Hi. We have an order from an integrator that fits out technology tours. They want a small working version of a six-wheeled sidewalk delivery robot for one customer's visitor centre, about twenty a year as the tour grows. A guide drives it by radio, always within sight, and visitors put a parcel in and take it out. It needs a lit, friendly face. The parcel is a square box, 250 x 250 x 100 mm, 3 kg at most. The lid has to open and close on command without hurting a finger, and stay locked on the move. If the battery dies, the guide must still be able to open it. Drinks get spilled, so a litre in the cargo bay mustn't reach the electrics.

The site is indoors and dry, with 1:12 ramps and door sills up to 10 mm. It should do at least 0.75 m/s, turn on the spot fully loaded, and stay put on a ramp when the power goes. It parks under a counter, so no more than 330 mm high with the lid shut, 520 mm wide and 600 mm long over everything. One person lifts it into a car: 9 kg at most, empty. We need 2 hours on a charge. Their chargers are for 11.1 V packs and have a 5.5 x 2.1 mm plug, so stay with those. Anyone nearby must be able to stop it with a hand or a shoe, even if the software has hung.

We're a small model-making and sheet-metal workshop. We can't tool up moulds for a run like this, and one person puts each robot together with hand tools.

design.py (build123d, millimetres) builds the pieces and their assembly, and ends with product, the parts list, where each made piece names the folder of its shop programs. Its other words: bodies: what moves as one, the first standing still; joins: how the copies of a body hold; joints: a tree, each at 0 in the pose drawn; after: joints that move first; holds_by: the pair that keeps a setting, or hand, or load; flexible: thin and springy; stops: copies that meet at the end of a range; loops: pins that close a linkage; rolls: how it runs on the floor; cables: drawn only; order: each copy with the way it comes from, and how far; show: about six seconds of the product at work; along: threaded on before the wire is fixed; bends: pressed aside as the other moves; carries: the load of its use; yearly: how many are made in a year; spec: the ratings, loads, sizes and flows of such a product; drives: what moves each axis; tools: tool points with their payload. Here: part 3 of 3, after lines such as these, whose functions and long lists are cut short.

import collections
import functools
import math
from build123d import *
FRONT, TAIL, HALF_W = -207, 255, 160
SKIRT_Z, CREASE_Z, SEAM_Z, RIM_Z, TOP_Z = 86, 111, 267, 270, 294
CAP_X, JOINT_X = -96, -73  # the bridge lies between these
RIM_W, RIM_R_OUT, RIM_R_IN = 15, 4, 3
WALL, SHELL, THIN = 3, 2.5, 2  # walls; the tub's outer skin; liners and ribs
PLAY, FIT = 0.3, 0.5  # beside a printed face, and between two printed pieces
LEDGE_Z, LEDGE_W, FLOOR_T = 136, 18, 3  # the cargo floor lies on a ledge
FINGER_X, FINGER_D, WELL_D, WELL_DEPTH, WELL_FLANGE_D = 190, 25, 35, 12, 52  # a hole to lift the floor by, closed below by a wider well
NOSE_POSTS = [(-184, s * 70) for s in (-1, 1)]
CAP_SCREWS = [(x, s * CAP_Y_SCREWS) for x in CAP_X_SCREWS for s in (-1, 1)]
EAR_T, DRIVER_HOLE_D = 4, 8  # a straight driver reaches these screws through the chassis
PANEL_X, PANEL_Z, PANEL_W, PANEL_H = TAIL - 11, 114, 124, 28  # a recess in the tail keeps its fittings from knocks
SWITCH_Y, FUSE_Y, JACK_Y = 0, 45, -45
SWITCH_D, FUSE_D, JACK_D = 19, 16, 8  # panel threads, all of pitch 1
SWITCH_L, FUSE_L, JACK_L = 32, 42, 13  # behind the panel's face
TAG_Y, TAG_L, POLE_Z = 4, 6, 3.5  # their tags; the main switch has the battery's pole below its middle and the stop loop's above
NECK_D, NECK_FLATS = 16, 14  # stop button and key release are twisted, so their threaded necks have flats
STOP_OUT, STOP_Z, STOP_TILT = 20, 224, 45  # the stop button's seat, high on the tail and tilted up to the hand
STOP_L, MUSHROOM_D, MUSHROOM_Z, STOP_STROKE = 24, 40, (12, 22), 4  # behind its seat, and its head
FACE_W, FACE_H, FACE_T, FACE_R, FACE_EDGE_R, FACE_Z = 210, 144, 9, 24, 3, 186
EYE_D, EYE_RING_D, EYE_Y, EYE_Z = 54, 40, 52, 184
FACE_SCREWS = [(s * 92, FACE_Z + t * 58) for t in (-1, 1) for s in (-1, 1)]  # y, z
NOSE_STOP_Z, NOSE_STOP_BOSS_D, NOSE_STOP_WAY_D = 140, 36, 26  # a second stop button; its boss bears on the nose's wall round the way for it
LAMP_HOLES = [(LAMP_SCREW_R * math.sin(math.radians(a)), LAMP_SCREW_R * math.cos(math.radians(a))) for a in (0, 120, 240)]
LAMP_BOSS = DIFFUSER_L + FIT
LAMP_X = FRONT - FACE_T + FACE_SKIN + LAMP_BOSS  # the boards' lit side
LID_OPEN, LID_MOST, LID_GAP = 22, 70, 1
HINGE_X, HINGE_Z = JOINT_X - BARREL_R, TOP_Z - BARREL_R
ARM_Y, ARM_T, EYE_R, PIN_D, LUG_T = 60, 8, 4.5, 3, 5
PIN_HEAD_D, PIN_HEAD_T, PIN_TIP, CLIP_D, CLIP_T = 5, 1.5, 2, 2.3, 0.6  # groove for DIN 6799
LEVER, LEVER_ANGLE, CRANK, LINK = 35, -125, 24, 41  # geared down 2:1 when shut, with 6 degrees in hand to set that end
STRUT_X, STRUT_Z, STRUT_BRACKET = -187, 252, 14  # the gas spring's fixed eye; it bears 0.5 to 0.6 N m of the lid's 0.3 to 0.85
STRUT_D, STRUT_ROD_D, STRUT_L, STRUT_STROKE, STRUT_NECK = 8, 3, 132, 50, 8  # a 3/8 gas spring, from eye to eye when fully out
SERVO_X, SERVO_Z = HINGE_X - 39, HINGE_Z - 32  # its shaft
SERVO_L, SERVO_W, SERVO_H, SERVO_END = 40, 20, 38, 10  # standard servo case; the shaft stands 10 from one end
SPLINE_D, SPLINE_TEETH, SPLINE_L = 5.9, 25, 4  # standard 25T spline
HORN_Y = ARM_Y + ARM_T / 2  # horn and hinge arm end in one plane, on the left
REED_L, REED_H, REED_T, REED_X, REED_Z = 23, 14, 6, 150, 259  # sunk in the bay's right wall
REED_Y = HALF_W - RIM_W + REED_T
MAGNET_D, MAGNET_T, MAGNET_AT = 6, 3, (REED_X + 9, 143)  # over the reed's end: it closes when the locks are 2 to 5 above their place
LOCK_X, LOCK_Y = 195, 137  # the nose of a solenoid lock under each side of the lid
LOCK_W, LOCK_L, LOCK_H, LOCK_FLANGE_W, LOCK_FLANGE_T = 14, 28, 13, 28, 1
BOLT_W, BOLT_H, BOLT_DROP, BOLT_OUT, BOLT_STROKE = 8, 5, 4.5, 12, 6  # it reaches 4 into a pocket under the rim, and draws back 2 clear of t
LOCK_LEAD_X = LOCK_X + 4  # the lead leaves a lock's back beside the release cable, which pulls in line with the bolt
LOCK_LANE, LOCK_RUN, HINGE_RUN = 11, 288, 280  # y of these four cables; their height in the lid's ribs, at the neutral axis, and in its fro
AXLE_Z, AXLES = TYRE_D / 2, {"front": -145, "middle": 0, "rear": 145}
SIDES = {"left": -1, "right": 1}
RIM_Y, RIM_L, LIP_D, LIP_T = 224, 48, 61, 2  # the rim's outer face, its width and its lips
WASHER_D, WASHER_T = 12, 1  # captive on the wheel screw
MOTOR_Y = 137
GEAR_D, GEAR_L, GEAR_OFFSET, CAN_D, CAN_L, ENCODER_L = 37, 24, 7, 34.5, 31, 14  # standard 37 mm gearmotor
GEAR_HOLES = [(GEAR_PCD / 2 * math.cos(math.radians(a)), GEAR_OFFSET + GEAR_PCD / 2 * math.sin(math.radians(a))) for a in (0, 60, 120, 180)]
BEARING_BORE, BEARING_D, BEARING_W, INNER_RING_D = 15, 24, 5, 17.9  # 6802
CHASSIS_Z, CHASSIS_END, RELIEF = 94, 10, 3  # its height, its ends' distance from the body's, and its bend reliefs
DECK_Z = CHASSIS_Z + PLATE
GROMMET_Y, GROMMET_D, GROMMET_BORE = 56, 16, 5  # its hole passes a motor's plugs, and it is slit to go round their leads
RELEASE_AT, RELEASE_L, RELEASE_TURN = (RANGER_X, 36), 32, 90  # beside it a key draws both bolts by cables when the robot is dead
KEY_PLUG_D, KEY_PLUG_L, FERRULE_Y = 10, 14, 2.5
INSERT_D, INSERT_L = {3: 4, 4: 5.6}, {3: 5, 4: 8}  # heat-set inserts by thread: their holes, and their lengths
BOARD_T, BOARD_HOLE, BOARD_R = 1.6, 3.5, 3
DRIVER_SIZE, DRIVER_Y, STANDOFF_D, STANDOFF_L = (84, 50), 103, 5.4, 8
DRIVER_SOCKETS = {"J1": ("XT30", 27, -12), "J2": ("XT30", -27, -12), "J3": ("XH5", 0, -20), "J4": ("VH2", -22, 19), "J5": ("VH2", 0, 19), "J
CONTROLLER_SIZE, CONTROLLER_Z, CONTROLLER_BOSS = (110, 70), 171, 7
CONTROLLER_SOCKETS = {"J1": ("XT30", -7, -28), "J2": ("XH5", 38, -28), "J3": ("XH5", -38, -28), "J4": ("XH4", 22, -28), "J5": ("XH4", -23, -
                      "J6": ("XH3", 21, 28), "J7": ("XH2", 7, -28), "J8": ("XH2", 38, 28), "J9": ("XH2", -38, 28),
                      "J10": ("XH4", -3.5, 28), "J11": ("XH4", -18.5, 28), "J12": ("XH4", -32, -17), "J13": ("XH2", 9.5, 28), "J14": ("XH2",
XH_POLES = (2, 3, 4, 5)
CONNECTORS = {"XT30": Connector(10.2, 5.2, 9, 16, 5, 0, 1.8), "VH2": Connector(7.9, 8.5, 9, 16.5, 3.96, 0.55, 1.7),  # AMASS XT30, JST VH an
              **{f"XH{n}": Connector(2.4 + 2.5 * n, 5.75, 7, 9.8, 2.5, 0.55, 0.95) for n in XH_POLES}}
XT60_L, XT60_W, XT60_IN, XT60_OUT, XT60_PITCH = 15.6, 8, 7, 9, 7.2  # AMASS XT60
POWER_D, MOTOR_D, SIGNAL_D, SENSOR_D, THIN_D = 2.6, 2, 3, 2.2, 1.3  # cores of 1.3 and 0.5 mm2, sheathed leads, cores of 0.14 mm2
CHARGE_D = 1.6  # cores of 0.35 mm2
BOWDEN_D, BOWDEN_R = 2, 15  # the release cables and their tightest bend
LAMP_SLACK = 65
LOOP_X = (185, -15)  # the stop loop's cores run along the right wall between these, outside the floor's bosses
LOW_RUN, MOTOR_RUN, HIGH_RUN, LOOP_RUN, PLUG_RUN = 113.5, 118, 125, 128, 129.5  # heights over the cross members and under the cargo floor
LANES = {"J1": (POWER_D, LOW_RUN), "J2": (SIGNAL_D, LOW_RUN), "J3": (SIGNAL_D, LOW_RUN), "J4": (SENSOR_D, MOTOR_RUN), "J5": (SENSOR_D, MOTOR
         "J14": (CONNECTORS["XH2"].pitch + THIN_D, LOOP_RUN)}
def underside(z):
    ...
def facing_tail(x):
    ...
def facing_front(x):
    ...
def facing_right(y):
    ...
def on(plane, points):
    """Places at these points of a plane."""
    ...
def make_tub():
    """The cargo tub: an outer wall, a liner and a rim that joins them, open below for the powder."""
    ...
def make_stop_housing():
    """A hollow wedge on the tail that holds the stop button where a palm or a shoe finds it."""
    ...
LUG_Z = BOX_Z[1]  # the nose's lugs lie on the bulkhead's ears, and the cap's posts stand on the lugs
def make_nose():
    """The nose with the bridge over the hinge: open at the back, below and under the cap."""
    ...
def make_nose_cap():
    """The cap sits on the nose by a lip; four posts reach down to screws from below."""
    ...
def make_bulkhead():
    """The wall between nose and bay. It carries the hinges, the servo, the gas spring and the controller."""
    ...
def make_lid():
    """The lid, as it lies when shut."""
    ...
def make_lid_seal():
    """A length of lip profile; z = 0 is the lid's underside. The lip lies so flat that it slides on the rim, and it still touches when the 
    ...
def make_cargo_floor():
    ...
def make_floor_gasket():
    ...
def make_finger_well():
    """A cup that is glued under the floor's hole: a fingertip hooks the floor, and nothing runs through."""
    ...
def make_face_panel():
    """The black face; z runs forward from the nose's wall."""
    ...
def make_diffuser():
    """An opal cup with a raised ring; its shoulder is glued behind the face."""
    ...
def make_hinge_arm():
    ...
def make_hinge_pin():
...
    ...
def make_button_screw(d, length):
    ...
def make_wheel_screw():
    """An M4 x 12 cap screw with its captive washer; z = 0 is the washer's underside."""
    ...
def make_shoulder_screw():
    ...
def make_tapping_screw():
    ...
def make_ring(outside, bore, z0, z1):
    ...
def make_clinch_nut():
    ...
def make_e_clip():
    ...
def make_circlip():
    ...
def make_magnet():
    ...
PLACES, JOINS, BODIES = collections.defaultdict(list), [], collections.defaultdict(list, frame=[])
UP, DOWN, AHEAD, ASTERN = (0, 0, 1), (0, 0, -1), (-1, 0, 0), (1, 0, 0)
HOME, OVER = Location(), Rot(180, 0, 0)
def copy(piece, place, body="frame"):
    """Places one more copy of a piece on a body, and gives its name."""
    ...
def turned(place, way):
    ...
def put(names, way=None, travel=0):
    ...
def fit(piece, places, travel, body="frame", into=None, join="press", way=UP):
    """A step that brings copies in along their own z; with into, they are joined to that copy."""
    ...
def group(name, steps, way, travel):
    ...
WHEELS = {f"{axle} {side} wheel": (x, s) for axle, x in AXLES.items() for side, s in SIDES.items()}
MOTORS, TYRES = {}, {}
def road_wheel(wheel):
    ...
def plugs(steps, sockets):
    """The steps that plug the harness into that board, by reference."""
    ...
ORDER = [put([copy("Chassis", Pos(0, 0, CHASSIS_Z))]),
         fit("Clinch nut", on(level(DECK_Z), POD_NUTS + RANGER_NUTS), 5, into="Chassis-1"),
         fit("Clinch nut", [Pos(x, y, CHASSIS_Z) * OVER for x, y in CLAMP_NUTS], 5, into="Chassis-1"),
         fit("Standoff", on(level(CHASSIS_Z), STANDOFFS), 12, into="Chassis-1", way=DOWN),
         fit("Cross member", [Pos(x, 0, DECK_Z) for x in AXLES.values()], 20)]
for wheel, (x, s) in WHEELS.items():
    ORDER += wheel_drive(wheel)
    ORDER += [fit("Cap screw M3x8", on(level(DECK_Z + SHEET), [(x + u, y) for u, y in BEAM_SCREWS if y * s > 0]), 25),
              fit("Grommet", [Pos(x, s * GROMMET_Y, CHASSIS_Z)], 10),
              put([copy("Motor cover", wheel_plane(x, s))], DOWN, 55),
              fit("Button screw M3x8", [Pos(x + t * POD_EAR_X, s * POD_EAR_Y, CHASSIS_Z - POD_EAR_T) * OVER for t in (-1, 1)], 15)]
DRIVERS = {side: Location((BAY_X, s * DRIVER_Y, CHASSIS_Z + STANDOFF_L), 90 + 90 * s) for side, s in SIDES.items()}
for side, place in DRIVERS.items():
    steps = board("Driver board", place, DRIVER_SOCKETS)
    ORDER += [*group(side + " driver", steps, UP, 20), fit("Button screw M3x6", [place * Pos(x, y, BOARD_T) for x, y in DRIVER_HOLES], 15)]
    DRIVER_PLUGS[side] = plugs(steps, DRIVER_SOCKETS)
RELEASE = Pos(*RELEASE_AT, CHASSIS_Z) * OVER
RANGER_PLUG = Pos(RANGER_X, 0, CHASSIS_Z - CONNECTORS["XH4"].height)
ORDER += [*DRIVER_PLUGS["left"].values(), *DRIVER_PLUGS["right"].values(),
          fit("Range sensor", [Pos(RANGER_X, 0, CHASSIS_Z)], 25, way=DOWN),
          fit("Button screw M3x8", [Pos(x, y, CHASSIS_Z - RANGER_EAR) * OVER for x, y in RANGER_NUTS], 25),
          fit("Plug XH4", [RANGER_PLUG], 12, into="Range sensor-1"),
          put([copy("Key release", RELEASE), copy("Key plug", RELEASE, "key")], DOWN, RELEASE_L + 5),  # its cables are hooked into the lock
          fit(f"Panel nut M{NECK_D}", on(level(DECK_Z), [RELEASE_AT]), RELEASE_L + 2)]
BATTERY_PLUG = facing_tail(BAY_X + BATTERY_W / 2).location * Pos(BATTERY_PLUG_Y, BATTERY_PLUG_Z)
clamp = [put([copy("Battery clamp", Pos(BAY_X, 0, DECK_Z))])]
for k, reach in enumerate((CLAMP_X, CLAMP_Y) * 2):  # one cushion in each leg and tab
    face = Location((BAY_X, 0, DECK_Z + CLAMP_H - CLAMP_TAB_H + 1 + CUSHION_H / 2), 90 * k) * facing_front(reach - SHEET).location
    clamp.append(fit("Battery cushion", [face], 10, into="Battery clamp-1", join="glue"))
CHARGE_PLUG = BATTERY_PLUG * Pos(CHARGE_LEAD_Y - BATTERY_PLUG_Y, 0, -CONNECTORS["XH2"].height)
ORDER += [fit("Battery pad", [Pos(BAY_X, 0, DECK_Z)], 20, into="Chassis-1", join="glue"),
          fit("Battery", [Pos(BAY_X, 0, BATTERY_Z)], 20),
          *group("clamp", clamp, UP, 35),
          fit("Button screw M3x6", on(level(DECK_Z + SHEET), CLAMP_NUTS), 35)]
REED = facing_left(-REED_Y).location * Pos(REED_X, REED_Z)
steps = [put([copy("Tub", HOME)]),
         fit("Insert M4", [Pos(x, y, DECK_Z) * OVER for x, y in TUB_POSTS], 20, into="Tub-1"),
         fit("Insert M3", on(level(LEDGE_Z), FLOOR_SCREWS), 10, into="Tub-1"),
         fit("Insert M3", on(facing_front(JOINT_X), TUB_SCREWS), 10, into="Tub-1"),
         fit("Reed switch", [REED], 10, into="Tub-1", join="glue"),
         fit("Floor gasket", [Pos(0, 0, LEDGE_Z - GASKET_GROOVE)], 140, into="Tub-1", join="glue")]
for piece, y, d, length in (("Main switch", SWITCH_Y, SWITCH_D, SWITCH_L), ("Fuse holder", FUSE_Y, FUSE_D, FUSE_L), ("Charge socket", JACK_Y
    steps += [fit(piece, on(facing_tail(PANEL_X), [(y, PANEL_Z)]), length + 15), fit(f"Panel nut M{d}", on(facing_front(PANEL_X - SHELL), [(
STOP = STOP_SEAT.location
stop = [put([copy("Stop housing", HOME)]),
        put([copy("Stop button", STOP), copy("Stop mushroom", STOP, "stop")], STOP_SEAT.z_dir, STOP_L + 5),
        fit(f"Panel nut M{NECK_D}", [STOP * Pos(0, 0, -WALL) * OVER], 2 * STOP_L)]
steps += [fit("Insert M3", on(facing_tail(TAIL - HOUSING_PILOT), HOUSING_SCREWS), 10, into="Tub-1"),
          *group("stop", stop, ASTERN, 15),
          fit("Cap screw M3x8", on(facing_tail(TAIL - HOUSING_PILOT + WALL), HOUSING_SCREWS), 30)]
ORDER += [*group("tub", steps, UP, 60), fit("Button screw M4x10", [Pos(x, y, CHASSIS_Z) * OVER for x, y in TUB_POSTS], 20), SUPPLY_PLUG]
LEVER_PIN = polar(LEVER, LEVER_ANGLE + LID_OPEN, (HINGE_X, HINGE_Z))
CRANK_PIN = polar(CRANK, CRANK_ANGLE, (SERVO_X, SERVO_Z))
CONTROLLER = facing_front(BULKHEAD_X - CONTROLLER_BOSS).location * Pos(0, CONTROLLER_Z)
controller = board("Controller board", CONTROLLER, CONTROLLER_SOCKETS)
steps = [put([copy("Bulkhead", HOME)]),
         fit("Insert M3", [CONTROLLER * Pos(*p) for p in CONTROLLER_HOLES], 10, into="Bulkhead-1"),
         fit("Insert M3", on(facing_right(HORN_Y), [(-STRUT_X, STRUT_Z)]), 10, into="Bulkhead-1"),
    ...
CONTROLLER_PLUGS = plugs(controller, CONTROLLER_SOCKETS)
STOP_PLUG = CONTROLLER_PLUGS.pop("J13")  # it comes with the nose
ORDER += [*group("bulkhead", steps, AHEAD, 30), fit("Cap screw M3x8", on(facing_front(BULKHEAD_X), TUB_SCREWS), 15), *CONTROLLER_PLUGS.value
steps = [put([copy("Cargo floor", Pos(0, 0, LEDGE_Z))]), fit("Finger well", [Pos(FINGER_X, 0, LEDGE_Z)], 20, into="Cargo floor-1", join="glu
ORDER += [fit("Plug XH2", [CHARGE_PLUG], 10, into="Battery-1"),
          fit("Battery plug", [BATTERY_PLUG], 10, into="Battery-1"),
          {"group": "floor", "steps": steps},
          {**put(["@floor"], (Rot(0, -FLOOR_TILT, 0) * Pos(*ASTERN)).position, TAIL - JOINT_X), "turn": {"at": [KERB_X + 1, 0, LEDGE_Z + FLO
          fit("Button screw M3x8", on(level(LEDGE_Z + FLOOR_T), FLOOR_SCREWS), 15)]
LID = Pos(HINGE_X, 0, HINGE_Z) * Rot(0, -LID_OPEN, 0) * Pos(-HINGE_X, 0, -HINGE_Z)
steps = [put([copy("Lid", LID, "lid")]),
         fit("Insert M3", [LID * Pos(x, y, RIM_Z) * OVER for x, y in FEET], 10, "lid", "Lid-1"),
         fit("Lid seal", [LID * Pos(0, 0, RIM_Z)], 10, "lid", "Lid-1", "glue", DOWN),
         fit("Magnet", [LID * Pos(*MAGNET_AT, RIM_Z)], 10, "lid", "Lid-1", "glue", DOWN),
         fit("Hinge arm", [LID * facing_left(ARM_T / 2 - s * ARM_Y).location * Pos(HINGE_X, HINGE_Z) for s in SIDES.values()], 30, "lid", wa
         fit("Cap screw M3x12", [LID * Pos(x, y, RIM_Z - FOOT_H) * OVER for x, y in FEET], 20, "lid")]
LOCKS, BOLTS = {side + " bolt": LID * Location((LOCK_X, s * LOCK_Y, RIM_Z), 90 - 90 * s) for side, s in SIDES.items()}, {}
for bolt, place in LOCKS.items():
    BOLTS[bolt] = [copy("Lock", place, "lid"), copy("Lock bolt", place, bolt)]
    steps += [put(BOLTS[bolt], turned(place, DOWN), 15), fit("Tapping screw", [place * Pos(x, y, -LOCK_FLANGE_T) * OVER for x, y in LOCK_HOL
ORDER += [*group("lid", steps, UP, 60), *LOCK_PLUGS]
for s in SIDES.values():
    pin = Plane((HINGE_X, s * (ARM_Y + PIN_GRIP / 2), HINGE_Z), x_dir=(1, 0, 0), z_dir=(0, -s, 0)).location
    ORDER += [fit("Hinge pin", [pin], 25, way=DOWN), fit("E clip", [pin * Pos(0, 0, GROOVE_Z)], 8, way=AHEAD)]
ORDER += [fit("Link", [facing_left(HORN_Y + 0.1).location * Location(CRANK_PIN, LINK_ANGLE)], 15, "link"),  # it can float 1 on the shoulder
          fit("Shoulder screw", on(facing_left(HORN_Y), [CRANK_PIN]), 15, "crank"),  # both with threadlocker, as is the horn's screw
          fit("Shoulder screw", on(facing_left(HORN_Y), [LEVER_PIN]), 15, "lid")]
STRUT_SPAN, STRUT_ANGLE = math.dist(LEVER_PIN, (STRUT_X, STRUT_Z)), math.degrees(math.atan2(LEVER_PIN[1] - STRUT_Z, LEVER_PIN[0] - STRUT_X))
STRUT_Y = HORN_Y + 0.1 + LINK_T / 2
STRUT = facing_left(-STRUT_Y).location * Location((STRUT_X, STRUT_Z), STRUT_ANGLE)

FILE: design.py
ORDER += [put([copy("Gas spring", STRUT, "gas spring"), copy("Gas spring rod", STRUT * Location((STRUT_SPAN, 0), 180), "gas spring rod")], (0, 1, 0), 15),
          fit("Shoulder screw", on(facing_right(HORN_Y), [(-STRUT_X, STRUT_Z)]), 15),
          fit("Shoulder screw", on(facing_right(HORN_Y), [(-LEVER_PIN[0], LEVER_PIN[1])]), 15, "lid")]

# ---------------------------------------------------------------- nose, face and cap
FACE = facing_front(FRONT).location * Pos(0, FACE_Z)
NOSE_STOP = FACE * Pos(0, NOSE_STOP_Z - FACE_Z, FACE_T)
LAMPS = {side: facing_front(LAMP_X + BOARD_T).location * Pos(-s * EYE_Y, EYE_Z) for side, s in SIDES.items()}
face = [put([copy("Face panel", FACE)]), fit("Insert M3", on(facing_tail(FRONT), FACE_SCREWS), 10, into="Face panel-1"),
        put([copy("Stop button", NOSE_STOP), copy("Stop mushroom", NOSE_STOP, "nose stop")], AHEAD, STOP_L + 5),
        fit(f"Panel nut M{NECK_D}", [NOSE_STOP * Pos(0, 0, WALL - FACE_T) * OVER], STOP_L)]
LAMP_PLUGS = []
for side, place in LAMPS.items():
    lamp = [put([name := copy("Lamp board", place)]), fit("Socket XH2", [place * Rot(0, 180, 0)], 10, into=name, join="solder")]
    face += [fit("Diffuser", [place * Pos(0, 0, BOARD_T + LAMP_BOSS)], 20, into="Face panel-1", join="glue", way=DOWN), *group(side + " lamp", lamp, ASTERN, 15),
             fit("Tapping screw", [place * Pos(*p) * OVER for p in LAMP_HOLES], 15)]
    LAMP_PLUGS.append({"put": plugs(lamp, ["J1"])["J1"]["put"], "path": [[12, 0, 0], [0, -SIDES[side] * EYE_Y / 2, 0], [0, 0, TOP_Z - EYE_Z + 10]]})
steps = [put([copy("Nose", HOME)]),
         fit("Insert M4", [Pos(x, y, DECK_Z) * OVER for x, y in NOSE_POSTS], 20, into="Nose-1"),
         *group("face", face, AHEAD, 30),
         fit("Cap screw M3x8", on(facing_tail(FRONT + WALL), FACE_SCREWS), 15)]
cap = [put([copy("Nose cap", HOME)]), fit("Insert M3", on(underside(LUG_Z + WALL), CAP_SCREWS), 10, into="Nose cap-1")]
ORDER += [{"group": "nose", "steps": steps}, {"put": ["@nose"], "path": [[-3, 0, 4], [-140, 0, 0]]},  # the bridge's lip hooks over the hinges
          fit("Button screw M4x10", [Pos(x, y, CHASSIS_Z) * OVER for x, y in NOSE_POSTS], 20),
          *LAMP_PLUGS,  # by hand, through the cap's opening
          {"put": STOP_PLUG["put"], "path": [[-50, 0, 0], [0, 0, TOP_Z - CONTROLLER_Z]]},  # likewise; it is pulled before the nose comes off
          *group("cap", cap, UP, 65),
          fit("Cap screw M3x8", on(underside(LUG_Z), CAP_SCREWS[:2]), LUG_Z - SKIRT_Z + 10),
          fit("Cap screw M3x12", on(underside(LUG_Z - EAR_T), CAP_SCREWS[2:]), LUG_Z - SKIRT_Z + 10)]
for wheel in WHEELS:
    ORDER += road_wheel(wheel)


# ================================================================ harness
def cable(d, finish, *corners, body="frame", radius=0):
    """A cable along straight runs, bent at 3.4 diameters, or at a wider radius, between them."""
    points = [Vector(p) for p in corners]
    ways = [(b - a).normalized() for a, b in zip(points, points[1:])]
    through = [(points[0], ways[0])]
    for corner, before, after in zip(points[1:], ways, ways[1:]):
        back = max(3.4 * d, radius) * math.tan(math.radians(before.get_angle(after)) / 2)
        through += [(corner - before * back, before), (corner + after * back, after)]
    through = [a for a, b in zip(through, [*through[1:], (points[-1], None)]) if (a[0] - b[0]).length > 1.5] + [(points[-1], ways[-1])]
    return {"d": d, "finish": finish, "through": [[body, [round(v, 2) for v in p], [round(v, 3) for v in way]] for p, way in through]}


def port(place, socket, pole=0):
    """Where a lead leaves its plug; pole is +1 or -1 for a single core."""
    kind, x, y = socket
    return (place * Pos(x + pole * CONNECTORS[kind].pitch / 2, y, BOARD_T + CONNECTORS[kind].mated)).position


def drop(end, z):
    """The last corners of a lead that comes down into an upright plug from this height."""
    return [(end.X, end.Y, z), end]


def climb(j, pole=0):
    """The last corners of a lead that passes the comb in its lane and rises to this plug of the controller."""
    end, z = port(CONTROLLER, CONTROLLER_SOCKETS[j], pole), LANES[j][1]
    return [(JOINT_X + 25, end.Y, z), (end.X - 11, end.Y, z), (end.X - 11, end.Y, end.Z), end]


def from_lock(s, x, lane, d, finish, bow_x, *in_nose, radius=0):
    """A cable from a lock's back through the lid's ribs. It crosses 6 under the hinge's axis, and a bow in the nose takes up its travel."""
    back, z = LOCK_Y - LOCK_L, RIM_Z - BOLT_DROP - BOLT_H / 2
    in_lid = [(x, s * back, z), (x, s * (back - 10), z), (x, s * (ARM_Y + 12), LOCK_RUN), (x, lane, LOCK_RUN), (JOINT_X + 50, lane, LOCK_RUN), (JOINT_X + 15, lane, HINGE_RUN),
              (JOINT_X + LID_GAP, lane, HINGE_RUN)]
    whole = cable(d, finish, *[(LID * Pos(*p)).position for p in in_lid], body="lid", radius=radius)
    whole["through"] += cable(d, finish, (HINGE_X - 4, lane, HINGE_RUN - 3), (bow_x, lane, HINGE_RUN - 3), *in_nose, radius=radius)["through"]
    return whole


RED, BLACK, GREY, YELLOW = "red rubber", "black rubber", "grey rubber", "yellow rubber"
POLES, XH2, CABLES = [(1, RED), (-1, BLACK)], CONNECTORS["XH2"], []

for (side, s), signal, encoder, lamp, lock in zip(SIDES.items(), ("J2", "J3"), ("J4", "J5"), ("J8", "J9"), ("J10", "J11")):
    sockets = sorted((DRIVER_SOCKETS[j] for j in ("J4", "J5", "J6")), key=lambda socket: -s * socket[1])
    for (axle, x), socket in zip(AXLES.items(), sockets):
        middle, can_z = axle == "middle", AXLE_Z + GEAR_OFFSET
        tail = s * (MOTOR_Y - GEAR_L - CAN_L - ENCODER_L * middle)
        rise = lambda u, y, z, top: [(u, tail, z), (u, s * y, z), (u, s * y, top)]
        for pole, colour in POLES:
            end = port(DRIVERS[side], socket, pole)
            over = MOTOR_D * (-s * pole * (end.X - x) > 0)  # the core that goes further lies on top
            forward = [(u, s * y, MOTOR_RUN + over) for u, y in ((JOINT_X + 15, GROMMET_Y), (15 - 3 * over, 84)) if axle == "front"]
            CABLES.append(cable(MOTOR_D, colour, *rise(x + s * pole * MOTOR_D / 2, GROMMET_Y + 0.8 * middle, can_z, MOTOR_RUN + over), *forward, *drop(end, PLUG_RUN + over)))
        if middle:
            CABLES.append(cable(SENSOR_D, GREY, *rise(x, GROMMET_Y - 1.2, can_z - 3, MOTOR_RUN), *climb(encoder)))
    CABLES.append(cable(SIGNAL_D, GREY, *drop(port(DRIVERS[side], DRIVER_SOCKETS["J3"]), HIGH_RUN)[::-1], (25, s * 125, HIGH_RUN), (-5, s * 105, LOW_RUN), *climb(signal)))
    for pole, colour in POLES:
        start, end = (LAMPS[side] * Pos(-pole * XH2.pitch / 2, 0, -XH2.mated)).position, port(CONTROLLER, CONTROLLER_SOCKETS[lamp], pole)
        sag = start.Z - LAMP_SLACK - pole * THIN_D  # the loop lets the nose come right off before its plugs are pulled
        CABLES.append(cable(THIN_D, colour, start, start + (20, 0, 0), (start.X + 20, start.Y, sag), (end.X - 40, end.Y, sag), end - (40, 0, 0), end))
    end, ferrule = port(CONTROLLER, CONTROLLER_SOCKETS[lock]), (RELEASE * Pos(0, -s * FERRULE_Y, -RELEASE_L)).position
    CABLES += [from_lock(s, LOCK_LEAD_X, LOCK_LANE + s * (SIGNAL_D + PLAY) / 2, SIGNAL_D, BLACK, end.X - 45, tuple(end - (45, 0, 0)), end),
               from_lock(s, LOCK_X, LOCK_LANE + s * (SIGNAL_D + BOWDEN_D / 2 + FIT), BOWDEN_D, GREY, end.X - 60, *drop(ferrule, LUG_Z), radius=BOWDEN_R)]
end, start = port(CONTROLLER, CONTROLLER_SOCKETS["J12"]), (RANGER_PLUG * Pos(0, 0, CONNECTORS["XH4"].mated)).position
CABLES.append(cable(SENSOR_D, GREY, start, start + (0, 0, 25), end - (30, 0, 0), end))
end = port(CONTROLLER, CONTROLLER_SOCKETS["J6"])
CABLES.append(cable(SIGNAL_D, BLACK, (SERVO_X, end.Y, SERVO_Z + SERVO_END - SERVO_L), (SERVO_X, end.Y, end.Z), end))
start = (REED * Pos(-REED_L / 2, 0, REED_T / 2)).position
CABLES.append(cable(SIGNAL_D, BLACK, start, start + (-12, 3, 0), (start.X - 12, REED_Y, HIGH_RUN), (-15, REED_Y, HIGH_RUN), *climb("J7")))
plus, minus = ((BATTERY_PLUG * Pos(pole * XT60_PITCH / 2, 0, XT60_OUT)).position for pole in (1, -1))
inlet = lambda pole: drop(port(DRIVERS["left"], DRIVER_SOCKETS["J1"], pole), PLUG_RUN)
fuse, switch, main_z, loop_z = PANEL_X - FUSE_L, PANEL_X - SWITCH_L, PANEL_Z - POLE_Z, PANEL_Z + POLE_Z  # their tags
CABLES += [cable(POWER_D, RED, plus, (fuse, FUSE_Y + TAG_Y, PANEL_Z)),
           cable(POWER_D, RED, (fuse, FUSE_Y - TAG_Y, PANEL_Z), (fuse - 15, FUSE_Y - TAG_Y, PANEL_Z), (fuse - 15, SWITCH_Y + TAG_Y, main_z), (switch, SWITCH_Y + TAG_Y, main_z)),
           cable(POWER_D, RED, (switch, SWITCH_Y - TAG_Y, main_z), (178, SWITCH_Y - TAG_Y, main_z), (165, -45, PLUG_RUN), (150, -106, PLUG_RUN), *inlet(1)),
           cable(POWER_D, BLACK, minus, minus + (20, 0, 0), (132, -20, PLUG_RUN), (120, -94, PLUG_RUN), *inlet(-1))]
for pole, colour in POLES:
    z, lane, charge = PLUG_RUN + POWER_D * (pole > 0), 32 + 2 * pole, (CHARGE_PLUG * Pos(pole * XH2.pitch / 2, 0, XH2.mated)).position
    (left, right), feed = DRIVERS.values(), PLUG_RUN + POWER_D * (pole < 0)
    CABLES += [cable(POWER_D, colour, *drop(port(left, DRIVER_SOCKETS["J2"], pole), z)[::-1], (lane, -90, z), (lane, 90, z), *drop(port(right, DRIVER_SOCKETS["J1"], pole), z)),
               cable(POWER_D, colour, *drop(port(right, DRIVER_SOCKETS["J2"], pole), feed)[::-1], (80, DRIVER_Y - 3 - 2 * pole, feed), (10 + 2 * pole, DRIVER_Y - 3 - 2 * pole, LOW_RUN + 1), *climb("J1", pole)),
               cable(CHARGE_D, colour, charge, (PANEL_X - JACK_L, charge.Y, PANEL_Z))]


def from_stop(s):
    """The first corners of a core that leaves this tag of the stop button, drops between the tail's walls and passes the recess."""
    tag, x, y = (STOP * Pos(s * TAG_Y, 0, -STOP_L)).position, TAIL - RIM_W / 2, PANEL_W / 2 + 8 + s * THIN_D
    return [tag, (x, tag.Y, tag.Z - (tag.X - x) / math.tan(math.radians(STOP_TILT))), (x, tag.Y, STOP_Z - 56 + 2 * s), (x, y, LOOP_RUN + 15 + 2 * s), (x, y, LOOP_RUN)]


def from_switch(s):
    """The first corners of a core that leaves this tag of the main switch's second pole and passes under the finger well."""
    x = switch - 10 + 2 * s
    return [(switch, SWITCH_Y + s * TAG_Y, loop_z), (x, SWITCH_Y + s * TAG_Y, loop_z), (x, WELL_D / 2 + 5, loop_z), (x, FUSE_Y, LOOP_RUN)]


def along_wall(pole):
    """The corners of a core that runs forward beside the reed's lead."""
    return [(x, REED_Y - 5 - pole * THIN_D, LOOP_RUN) for x in (LOOP_X[0] - pole * THIN_D, LOOP_X[1] + pole * THIN_D)]


CABLES += [cable(THIN_D, YELLOW, *from_stop(1), (switch + 8, from_stop(1)[-1][1], LOOP_RUN), *along_wall(-1), *climb("J14", -1)),
           cable(THIN_D, YELLOW, *from_stop(-1), (from_switch(1)[-1][0], from_stop(-1)[-1][1], LOOP_RUN), *from_switch(1)[::-1]),
           cable(THIN_D, YELLOW, *from_switch(-1), (from_switch(-1)[-1][0], 85, LOOP_RUN), *along_wall(1), *climb("J14", 1))]
for pole in (-1, 1):  # the nose's stop button
    start, end = (NOSE_STOP * Pos(pole * TAG_Y, 0, -STOP_L)).position, port(CONTROLLER, CONTROLLER_SOCKETS["J13"], pole)
    CABLES.append(cable(THIN_D, YELLOW, start, start + (15, 0, 0), end - (30, 0, 0), end))

if __name__ == "__main__":
    def copies(piece, shape):
        return [place * shape for place in PLACES[piece]]

    gearmotor_shaft = make_gearmotor_shaft()
    assembly = Compound(children=[
        *copies("Tub", make_tub()),  # Tub
        *copies("Nose", make_nose()),  # Nose
        *copies("Nose cap", make_nose_cap()),  # Nose cap
        *copies("Stop housing", make_stop_housing()),  # Stop housing
        *copies("Face panel", make_face_panel()),  # Face panel
        *copies("Diffuser", make_diffuser()),  # Diffuser
        *copies("Lid", make_lid()),  # Lid
        *copies("Lid seal", make_lid_seal()),  # Lid seal
        *copies("Bulkhead", make_bulkhead()),  # Bulkhead
        *copies("Cargo floor", make_cargo_floor()),  # Cargo floor
        *copies("Floor gasket", make_floor_gasket()),  # Floor gasket
        *copies("Finger well", make_finger_well()),  # Finger well
        *copies("Hinge arm", make_hinge_arm()),  # Hinge arm
        *copies("Hinge pin", make_hinge_pin()),  # Hinge pin
        *copies("Link", make_link()),  # Link
        *copies("Chassis", make_chassis()),  # Chassis
        *copies("Cross member", make_cross_member()),  # Cross member
        *copies("Motor bracket", make_motor_bracket()),  # Motor bracket
        *copies("Bearing carrier", make_bearing_carrier()),  # Bearing carrier
        *copies("Axle", make_axle()),  # Axle
        *copies("Motor cover", make_motor_cover()),  # Motor cover
        *copies("Rim", make_rim()),  # Rim
        *copies("Battery clamp", make_battery_clamp()),  # Battery clamp
        *copies("Battery pad", make_battery_pad()),  # Battery pad
        *copies("Battery cushion", make_battery_cushion()),  # Battery cushion
        *copies("Controller board", make_controller_board()),  # Controller board
        *copies("Driver board", make_driver_board()),  # Driver board
        *copies("Lamp board", make_lamp_board()),  # Lamp board
        *copies("Tyre", make_tyre()),  # Tyre
        *copies("Tyre foam", make_tyre_foam()),  # Tyre foam
        *copies("Gearmotor", make_gearmotor()),  # Gearmotor
        *copies("Gearmotor shaft", gearmotor_shaft),  # Gearmotor shaft
        *copies("Encoder gearmotor", make_gearmotor(encoder=True)),  # Encoder gearmotor
        *copies("Encoder gearmotor shaft", gearmotor_shaft),  # Encoder gearmotor shaft
        *copies("Bearing outer ring", make_ring(BEARING_D, INNER_RING_D + 0.2, 0, BEARING_W)),  # Bearing outer ring
        *copies("Bearing inner ring", make_ring(INNER_RING_D, BEARING_BORE, 0, BEARING_W)),  # Bearing inner ring
        *copies("Servo", make_servo()),  # Servo
        *copies("Servo shaft", make_servo_shaft()),  # Servo shaft
        *copies("Servo horn", make_servo_horn()),  # Servo horn
        *copies("Gas spring", make_gas_spring()),  # Gas spring
        *copies("Gas spring rod", make_gas_spring_rod()),  # Gas spring rod
        *copies("Lock", make_lock()),  # Lock
        *copies("Lock bolt", make_lock_bolt()),  # Lock bolt
        *copies("Range sensor", make_range_sensor()),  # Range sensor
        *copies("Reed switch", make_reed_switch()),  # Reed switch
        *copies("Magnet", make_magnet()),  # Magnet
        *copies("Battery", make_battery()),  # Battery
        *copies("Battery plug", make_battery_plug()),  # Battery plug
        *copies("Main switch", make_panel_fitting(SWITCH_D, SWITCH_L, 15, 2, (-POLE_Z, POLE_Z))),  # Main switch
        *copies("Stop button", make_stop_button()),  # Stop button
        *copies("Stop mushroom", make_stop_mushroom()),  # Stop mushroom
        *copies("Key release", make_key_release()),  # Key release
        *copies("Key plug", make_key_plug()),  # Key plug
        *copies("Fuse holder", make_panel_fitting(FUSE_D, FUSE_L, 14, 7)),  # Fuse holder
        *copies("Charge socket", make_jack()),  # Charge socket
        *copies("Panel nut M19", make_panel_nut(SWITCH_D)),  # Panel nut M19
        *copies("Panel nut M16", make_panel_nut(FUSE_D)),  # Panel nut M16
        *copies("Panel nut M8", make_panel_nut(JACK_D)),  # Panel nut M8
        *copies("Grommet", make_grommet()),  # Grommet
        *copies("Socket XT30", make_socket("XT30")),  # Socket XT30
        *copies("Socket VH2", make_socket("VH2")),  # Socket VH2
        *copies("Socket XH2", make_socket("XH2")),  # Socket XH2
        *copies("Socket XH3", make_socket("XH3")),  # Socket XH3
        *copies("Socket XH4", make_socket("XH4")),  # Socket XH4
        *copies("Socket XH5", make_socket("XH5")),  # Socket XH5
        *copies("Plug XT30", make_plug("XT30")),  # Plug XT30
        *copies("Plug VH2", make_plug("VH2")),  # Plug VH2
        *copies("Plug XH2", make_plug("XH2")),  # Plug XH2
        *copies("Plug XH3", make_plug("XH3")),  # Plug XH3
        *copies("Plug XH4", make_plug("XH4")),  # Plug XH4
        *copies("Plug XH5", make_plug("XH5")),  # Plug XH5
        *copies("Cap screw M3x8", make_cap_screw(3, 8)),  # Cap screw M3x8
        *copies("Cap screw M3x10", make_cap_screw(3, 10)),  # Cap screw M3x10
        *copies("Cap screw M3x12", make_cap_screw(3, 12)),  # Cap screw M3x12
        *copies("Wheel screw", make_wheel_screw()),  # Wheel screw
        *copies("Button screw M3x6", make_button_screw(3, 6)),  # Button screw M3x6
        *copies("Button screw M3x8", make_button_screw(3, 8)),  # Button screw M3x8
        *copies("Button screw M4x10", make_button_screw(4, 10)),  # Button screw M4x10
        *copies("Shoulder screw", make_shoulder_screw()),  # Shoulder screw
        *copies("Tapping screw", make_tapping_screw()),  # Tapping screw
        *copies("Insert M3", make_ring(INSERT_D[3], 3, -INSERT_L[3], 0)),  # Insert M3
        *copies("Insert M4", make_ring(INSERT_D[4], 4, -INSERT_L[4], 0)),  # Insert M4
        *copies("Clinch nut", make_clinch_nut()),  # Clinch nut
        *copies("Standoff", make_ring(STANDOFF_D, 3, 0, STANDOFF_L)),  # Standoff
        *copies("Circlip", make_circlip()),  # Circlip
        *copies("E clip", make_e_clip()),  # E clip
    ])


def made(*pieces):
    return {name: {"folder": name.lower().replace(" ", "_"), "material": material, "finish": finish} for name, material, finish in pieces}


def unit(name, material, finish, grams, *threads):
    return {"bought": name, "material": material, "finish": finish, "grams": grams, **({"threads": list(threads)} if threads else {})}


def thread(male, d, pitch, start, end, at=(0, 0)):
    return {"male": male, "d": d, "pitch": pitch, "from": [*at, start], "to": [*at, end]}


WHITE = "#eeeeea paint"
TYRE = "2.2 inch monster-truck tyre 125 x 58 with foam insert"
GEARMOTOR = "DC gear motor 37 mm, 70:1, 12 V 150 rpm, 2.6 N m and 5.5 A stalled"
ENCODER_GEARMOTOR = GEARMOTOR + ", with 3.3 V Hall encoder"
GEAR_THREADS = [thread(False, 3, 0.5, 0, -5, p) for p in GEAR_HOLES]
LID_SERVO = "metal-geared standard servo 6 V 2.4 A, 2.4 N m, two ball bearings"
GAS_SPRING = "gas spring 3/8 with two eyes, 50 stroke, 15 N"
SOLENOID_LOCK = "solenoid lock 12 V 0.35 A with a sprung, bevelled bolt, 6 stroke, a bolt contact and a seat for a release cable"
STOP_BUTTON = "emergency stop button 16 mm with 40 mm mushroom, latching, twist to release, one break contact 2 A 30 V"
KEY_RELEASE = "key-operated release 16 mm with two 2 mm Bowden cables, 8 pull"
DRAWN, SHOT = dict.fromkeys(BOLTS, BOLT_STROKE), dict.fromkeys(BOLTS, 0)
ACROSS_AXIS = [0, -1, 0]

product = {
    "name": "Six-wheeled delivery robot",
    "yearly": 20,
    "pieces": {
        **made(("Tub", "PA12", WHITE), ("Nose", "PA12", WHITE), ("Nose cap", "PA12", WHITE), ("Lid", "PA12", WHITE), ("Bulkhead", "PA12", "#eeeeea plastic"), ("Stop housing", "PA12", WHITE),
               ("Face panel", "PA12", "#101012 paint"), ("Motor cover", "PA12", "black plastic"), ("Diffuser", "acrylic", "#f4eaff plastic"),
               ("Cargo floor", "ABS", "#e4e4e2 plastic"), ("Finger well", "PA12", WHITE), ("Floor gasket", "foam", "black foam"),
               ("Battery pad", "foam", "black foam"), ("Battery cushion", "foam", "black foam"),
               ("Chassis", "aluminium 5052-H32", "aluminium"), ("Cross member", "aluminium 5052-H32", "aluminium"), ("Battery clamp", "aluminium 5052-H32", "aluminium"),
               ("Motor bracket", "mild steel S235", "zinc steel"), ("Bearing carrier", "aluminium 6061-T6", "black anodised aluminium"), ("Axle", "aluminium 7075-T6", "aluminium"),
               ("Hinge arm", "aluminium 6061-T6", "aluminium"), ("Hinge pin", "stainless steel 420", "stainless steel"),
               ("Link", "brass C260", "brass"), ("Controller board", "FR4", "green plastic"), ("Driver board", "FR4", "red plastic"), ("Lamp board", "FR4", "white plastic")),
        "Lid seal": unit("self-adhesive silicone lip profile 6 x 3.6, 50 Shore A, cut to length", "silicone", "grey rubber", 7),
        "Rim": unit("2.2 inch model-truck rim, 12 mm hexagon, 4 mm axle hole, plated blue-violet", "ABS", "#6a5cd0 anodised aluminium", 35),
        "Tyre": unit(TYRE, "rubber", "black rubber", 105),
        "Tyre foam": unit(TYRE, "foam", "grey foam", 9),
        "Gearmotor": unit(GEARMOTOR, "steel", "zinc steel", 185, *GEAR_THREADS),
        "Gearmotor shaft": unit(GEARMOTOR, "steel", "steel", 10),
        "Encoder gearmotor": unit(ENCODER_GEARMOTOR, "steel", "zinc steel", 200, *GEAR_THREADS),
        "Encoder gearmotor shaft": unit(ENCODER_GEARMOTOR, "steel", "steel", 10),
        "Bearing outer ring": {"bought": "BEARING 6802"},
        "Bearing inner ring": {"bought": "BEARING 6802"},
        "Servo": unit(LID_SERVO, "PA6-GF30", "black plastic", 57),
        "Servo shaft": unit(LID_SERVO, "steel", "steel", 3, thread(False, 3, 0.5, SPLINE_L, SPLINE_L - 6)),
        "Servo horn": unit("25T servo saver, gives way at 0.5 N m, arm 24 mm, tapped M3", "aluminium", "red anodised aluminium", 11, thread(False, 3, 0.5, 0, -5, (CRANK, 0))),
        "Gas spring": unit(GAS_SPRING, "steel", "black paint", 12),
        "Gas spring rod": unit(GAS_SPRING, "stainless steel", "stainless steel", 5),
        "Lock": unit(SOLENOID_LOCK, "steel", "zinc steel", 17),
        "Lock bolt": unit(SOLENOID_LOCK, "steel", "nickel", 6),
        "Range sensor": unit("8 x 8 zone time-of-flight range sensor, 45 degrees, 2 m, 3.3 V 0.1 A, I2C", "ABS", "black plastic", 8),
        "Reed switch": unit("self-adhesive reed switch 10 W 0.5 A, 10 to 15 AT", "PBT-GF30", "black plastic", 3),
        "Magnet": {"bought": f"MAGNET {MAGNET_D}x{MAGNET_T}"},
        "Battery": unit("lithium battery pack 11.1 V 5 Ah with 25 A protection board, thermistor, XT60 socket and fused 3 A charge socket", "PVC", "blue plastic", 400),
        "Battery plug": unit("XT60 plug 30 A", "PA6", "yellow plastic", 4),
        "Main switch": unit("latching push switch 19 mm, two poles, 20 A 12 V", "stainless steel", "stainless steel", 24, thread(True, SWITCH_D, 1, 0, -12)),
        "Stop button": unit(STOP_BUTTON, "PA6-GF30", "yellow plastic", 9, thread(True, NECK_D, 1, 0, -12)),
        "Stop mushroom": unit(STOP_BUTTON, "PC", "#c0281e plastic", 7),
        "Key release": unit(KEY_RELEASE, "zinc", "chrome", 34, thread(True, NECK_D, 1, 0, -12)),
        "Key plug": unit(KEY_RELEASE, "brass", "nickel", 8),
        "Fuse holder": unit("panel fuse holder with 6.3 x 32 fuse, 15 A 32 V", "bakelite", "black plastic", 14, thread(True, FUSE_D, 1, 0, -12)),
        "Charge socket": {"bought": "JACK 5.5x2.1"},
        **{f"Panel nut M{d}": unit(f"panel nut M{d} x 1", "brass", "nickel", grams, thread(False, d, 1, 0, 3)) for d, grams in ((SWITCH_D, 3.5), (FUSE_D, 3), (JACK_D, 1.5))},
        "Grommet": unit("split rubber grommet 5 x 16 for a 3.5 mm panel", "rubber", "black rubber", 1.5),
        "Socket XT30": unit("XT30 board socket 15 A", "PA6", "yellow plastic", 1),
        "Plug XT30": unit("XT30 cable plug 15 A", "PA6", "yellow plastic", 1),
        "Socket VH2": unit("JST VH 2-pin board socket 10 A", "PA6", "white plastic", 0.7),
        "Plug VH2": unit("JST VH 2-pin cable plug 10 A", "PA6", "white plastic", 0.7),
        **{f"Socket XH{n}": unit(f"JST XH {n}-pin board socket 3 A", "PA6", "white plastic", 0.3) for n in XH_POLES},
        **{f"Plug XH{n}": unit(f"JST XH {n}-pin cable plug 3 A", "PA6", "white plastic", 0.3) for n in XH_POLES},
        **{f"Cap screw {size}": {"bought": f"ISO4762 {size}"} for size in ("M3x8", "M3x10", "M3x12")},
        **{f"Button screw {size}": {"bought": f"ISO7380 {size}"} for size in ("M3x6", "M3x8", "M4x10")},
        "Wheel screw": unit("socket cap screw M4 x 12 with captive 12 mm washer and dry nylon patch", "steel", "blackened steel", 3, thread(True, 4, 0.7, 0, WASHER_T - 12)),
        "Shoulder screw": unit("shoulder screw 4 x 4, M3", "stainless steel", "stainless steel", 1.4, thread(True, 3, 0.5, 0, -4.5)),
        "Tapping screw": {"bought": "TAPPING 2.9x9.5"},
        "Insert M3": {"bought": f"INSERT M3x{INSERT_L[3]}"},
        "Insert M4": unit("heat-set insert M4 x 8, 6.3 over its knurl, for a 5.6 hole", "brass", "brass", 1, thread(False, 4, 0.7, 0, -INSERT_L[4])),
        "Clinch nut": {"bought": "CLINCH M3"},
        "Standoff": unit("self-clinching standoff M3 x 8 with a thick wall, for a 5.4 hole", "steel", "zinc steel", 1, thread(False, 3, 0.5, STANDOFF_L, 0)),
        "Circlip": {**unit("circlip JV 24 with inverted lugs, for the DIN 472 groove of a 24 bore", "spring steel", "blackened steel", 1.3), "flexible": True},
        "E clip": {"bought": f"DIN6799 {CLIP_D}"},
    },
    "bodies": BODIES,
    "joins": JOINS,
    "joints": [
        *[{"name": wheel, "type": "hinge", "on": "frame", "moves": wheel, "at": [x, s * (RIM_Y - RIM_L / 2), AXLE_Z], "axis": ACROSS_AXIS} for wheel, (x, s) in WHEELS.items()],
        {"name": "lid", "type": "hinge", "on": "frame", "moves": "lid", "at": [HINGE_X, 0, HINGE_Z], "axis": ACROSS_AXIS, "range": [-LID_OPEN, LID_MOST - LID_OPEN], "after": DRAWN},
        *[{"name": bolt, "type": "slide", "on": "lid", "moves": bolt, "at": list((place * Pos(0, 0, -BOLT_DROP - BOLT_H / 2)).position), "axis": [0, -s, 0], "range": [0, BOLT_STROKE]}
          for (bolt, place), s in zip(LOCKS.items(), SIDES.values())],
        {"name": "crank", "type": "hinge", "on": "frame", "moves": "crank", "at": [SERVO_X, -HORN_Y, SERVO_Z], "axis": ACROSS_AXIS},
        {"name": "link", "type": "hinge", "on": "crank", "moves": "link", "at": [CRANK_PIN[0], -HORN_Y, CRANK_PIN[1]], "axis": ACROSS_AXIS},
        {"name": "gas spring", "type": "hinge", "on": "frame", "moves": "gas spring", "at": [STRUT_X, STRUT_Y, STRUT_Z], "axis": ACROSS_AXIS},
        {"name": "gas spring rod", "type": "slide", "on": "gas spring", "moves": "gas spring rod", "at": [STRUT_X, STRUT_Y, STRUT_Z], "axis": list(turned(STRUT, ASTERN)),
         "range": [STRUT_L - STRUT_STROKE - STRUT_SPAN, STRUT_L - STRUT_SPAN]},
        *[{"name": name, "type": "slide", "on": "frame", "moves": name, "at": list(place.position), "axis": list(turned(place, DOWN)), "range": [0, STOP_STROKE],
           "holds_by": [f"Stop button-{k}", f"Stop mushroom-{k}"]} for k, (name, place) in enumerate((("stop", STOP), ("nose stop", NOSE_STOP)), 1)],
        {"name": "key", "type": "hinge", "on": "frame", "moves": "key", "at": list(RELEASE.position), "axis": list(UP), "range": [0, RELEASE_TURN]},
    ],
    "loops": [{"between": [body, "lid"], "at": [LEVER_PIN[0], y, LEVER_PIN[1]], "axis": ACROSS_AXIS} for body, y in (("link", -HORN_Y), ("gas spring rod", STRUT_Y))],
    "stops": [{"joint": "lid", "at": -LID_OPEN, "between": ["Lid-1", "Tub-1"]},
              *[{"joint": "lid", "at": LID_MOST - LID_OPEN, "between": [end, "Bulkhead-1"]} for end in ("Link-1", "Gas spring rod-1")]],
    "bends": [["Lid seal-1", "Tub-1"]],
    "drives": [
        *[{"joint": wheel, "by": MOTORS[wheel], "rated": 0.5, "peak": 0.9, "speed": 800} for wheel in WHEELS],  # 1.2 A and 2 A a motor; 0.87 m/s on the level at 11.1 V
        {"joint": "lid", "by": ["Servo-1", "Servo shaft-1"], "rated": 1, "peak": 1.18, "speed": 55},  # the saver passes 0.5 N m, geared down by 1.35 or more to 0.68 at the lid; the gas spring adds 0.5
        *[{"joint": bolt, "by": by, "rated": 2, "peak": 4, "speed": 100} for bolt, by in BOLTS.items()],
    ],
    "rolls": {"along": list(AHEAD), "wheels": [[wheel, TYRES[wheel]] for wheel in WHEELS]},
    "tools": [{"on": "Cargo floor-1", "at": [(JOINT_X + TAIL) / 2, 0, LEDGE_Z + FLOOR_T], "payload_kg": 3}],
    "carries": [{"on": ["Cargo floor-1"], "newtons": 30}],

    # 11.1 V (12.6 when full), 15 A at most: battery, 15 A fuse, the main switch's first pole, left driver J1; on from its J2 to the right driver, and from there
    #   to the controller's J1 and its 3 A fuse. A suppressor on each driver holds this rail under 18 V. The charge socket leads to the battery's own fused charge socket.
    #   Each driver board has a bridge for each motor (J4 to J6, two cores each), which holds that winding to 2 A, and a relay that shorts the winding when it drops out.
    #   Whether the robot then stands on 1:12 is to be tested; on 10 degrees it is expected to creep at 4 cm/s or more.
    #   Stop loop, 0.2 A (controller J13 and J14 in series, five yellow cores): the six relays' coil current returns through the main switch's second pole and both stop buttons. Any one,
    #   or a broken core, drops the relays and shuts off the servo's converter without the firmware, even while the rolling motors feed the rail. The controller reads the loop,
    #   and drives again only on a new command. It also drops the relays at a reset, and if the rail leaves 9.6 to 13.2 V, as it does with the fuse blown.
    #   Controller J2 and J3 (five-core leads) steer the drivers, carry the coil current and read an overload line; a motor may run over 1.3 A for 10 s in a minute,
    #   as it does in a loaded turn on the spot; then its side is switched off.
    #   The lid's two locks, 0.35 A each (J10 and J11, four-core leads), are drawn only while the lid leaves or meets the rim; they stay shot without power,
    #   and the key under the nose then draws them (two grey Bowden cables).
    # 6 V, 2.5 A, from a converter on the controller that is off while the lid is locked: the lid servo (J6, three-core lead). On the way down it gives 0.13 N m at most,
    #   and nothing on the seal: the lid's weight, less the gas spring, is 0.35 N m or more there, against the lip's 0.2. The controller opens the lid again
    #   if the servo draws 0.35 A more than it does running free: 35 N on a finger at the hinge. Should that fail, the saver gives way at 48 N.
    # 5 V, 1 A, from a second converter: the two lamp boards, 0.17 A each (J8 and J9, two cores each), and the 3.3 V regulator.
    # 3.3 V, 0.5 A: the radio module, the middle wheels' encoders (J4 and J5, four-core leads), the lid's reed switch (J7, two-core lead), the locks' bolt contacts (J10 and J11)
    #   and the range sensor (J12, four-core lead), which sees what stands in the way and where the floor ends. The robot is steered by radio, within sight.
    #   The lid counts as locked only if the reed and both bolt contacts are closed: from 1.5 to 6.7 above their place the bay's wall holds the bolts back, and over 5 the reed is open.
    # Steering, the lid's reversing and the stops on a stall, an obstacle or a lost radio link are the firmware's work; only the circuits for them are designed here
    "cables": CABLES,
    "order": ORDER,
    "show": [{"light": True, "seconds": 0.2}, {"move": {"lid": -LID_OPEN, **DRAWN}, "seconds": 0.7}, {"move": SHOT, "seconds": 0.1}, {"move": {"roll": 600}, "seconds": 1.2},
             {"move": DRAWN, "seconds": 0.1}, {"move": {"lid": LID_MOST - LID_OPEN}, "seconds": 2}, {"move": {"lid": -LID_OPEN}, "seconds": 2}, {"move": SHOT, "seconds": 0.1},
             {"move": {"roll": 0}, "seconds": 1.2}],
    "spec": {"grams": 7800, "volts": 11.1, "run_hours": 2},
}
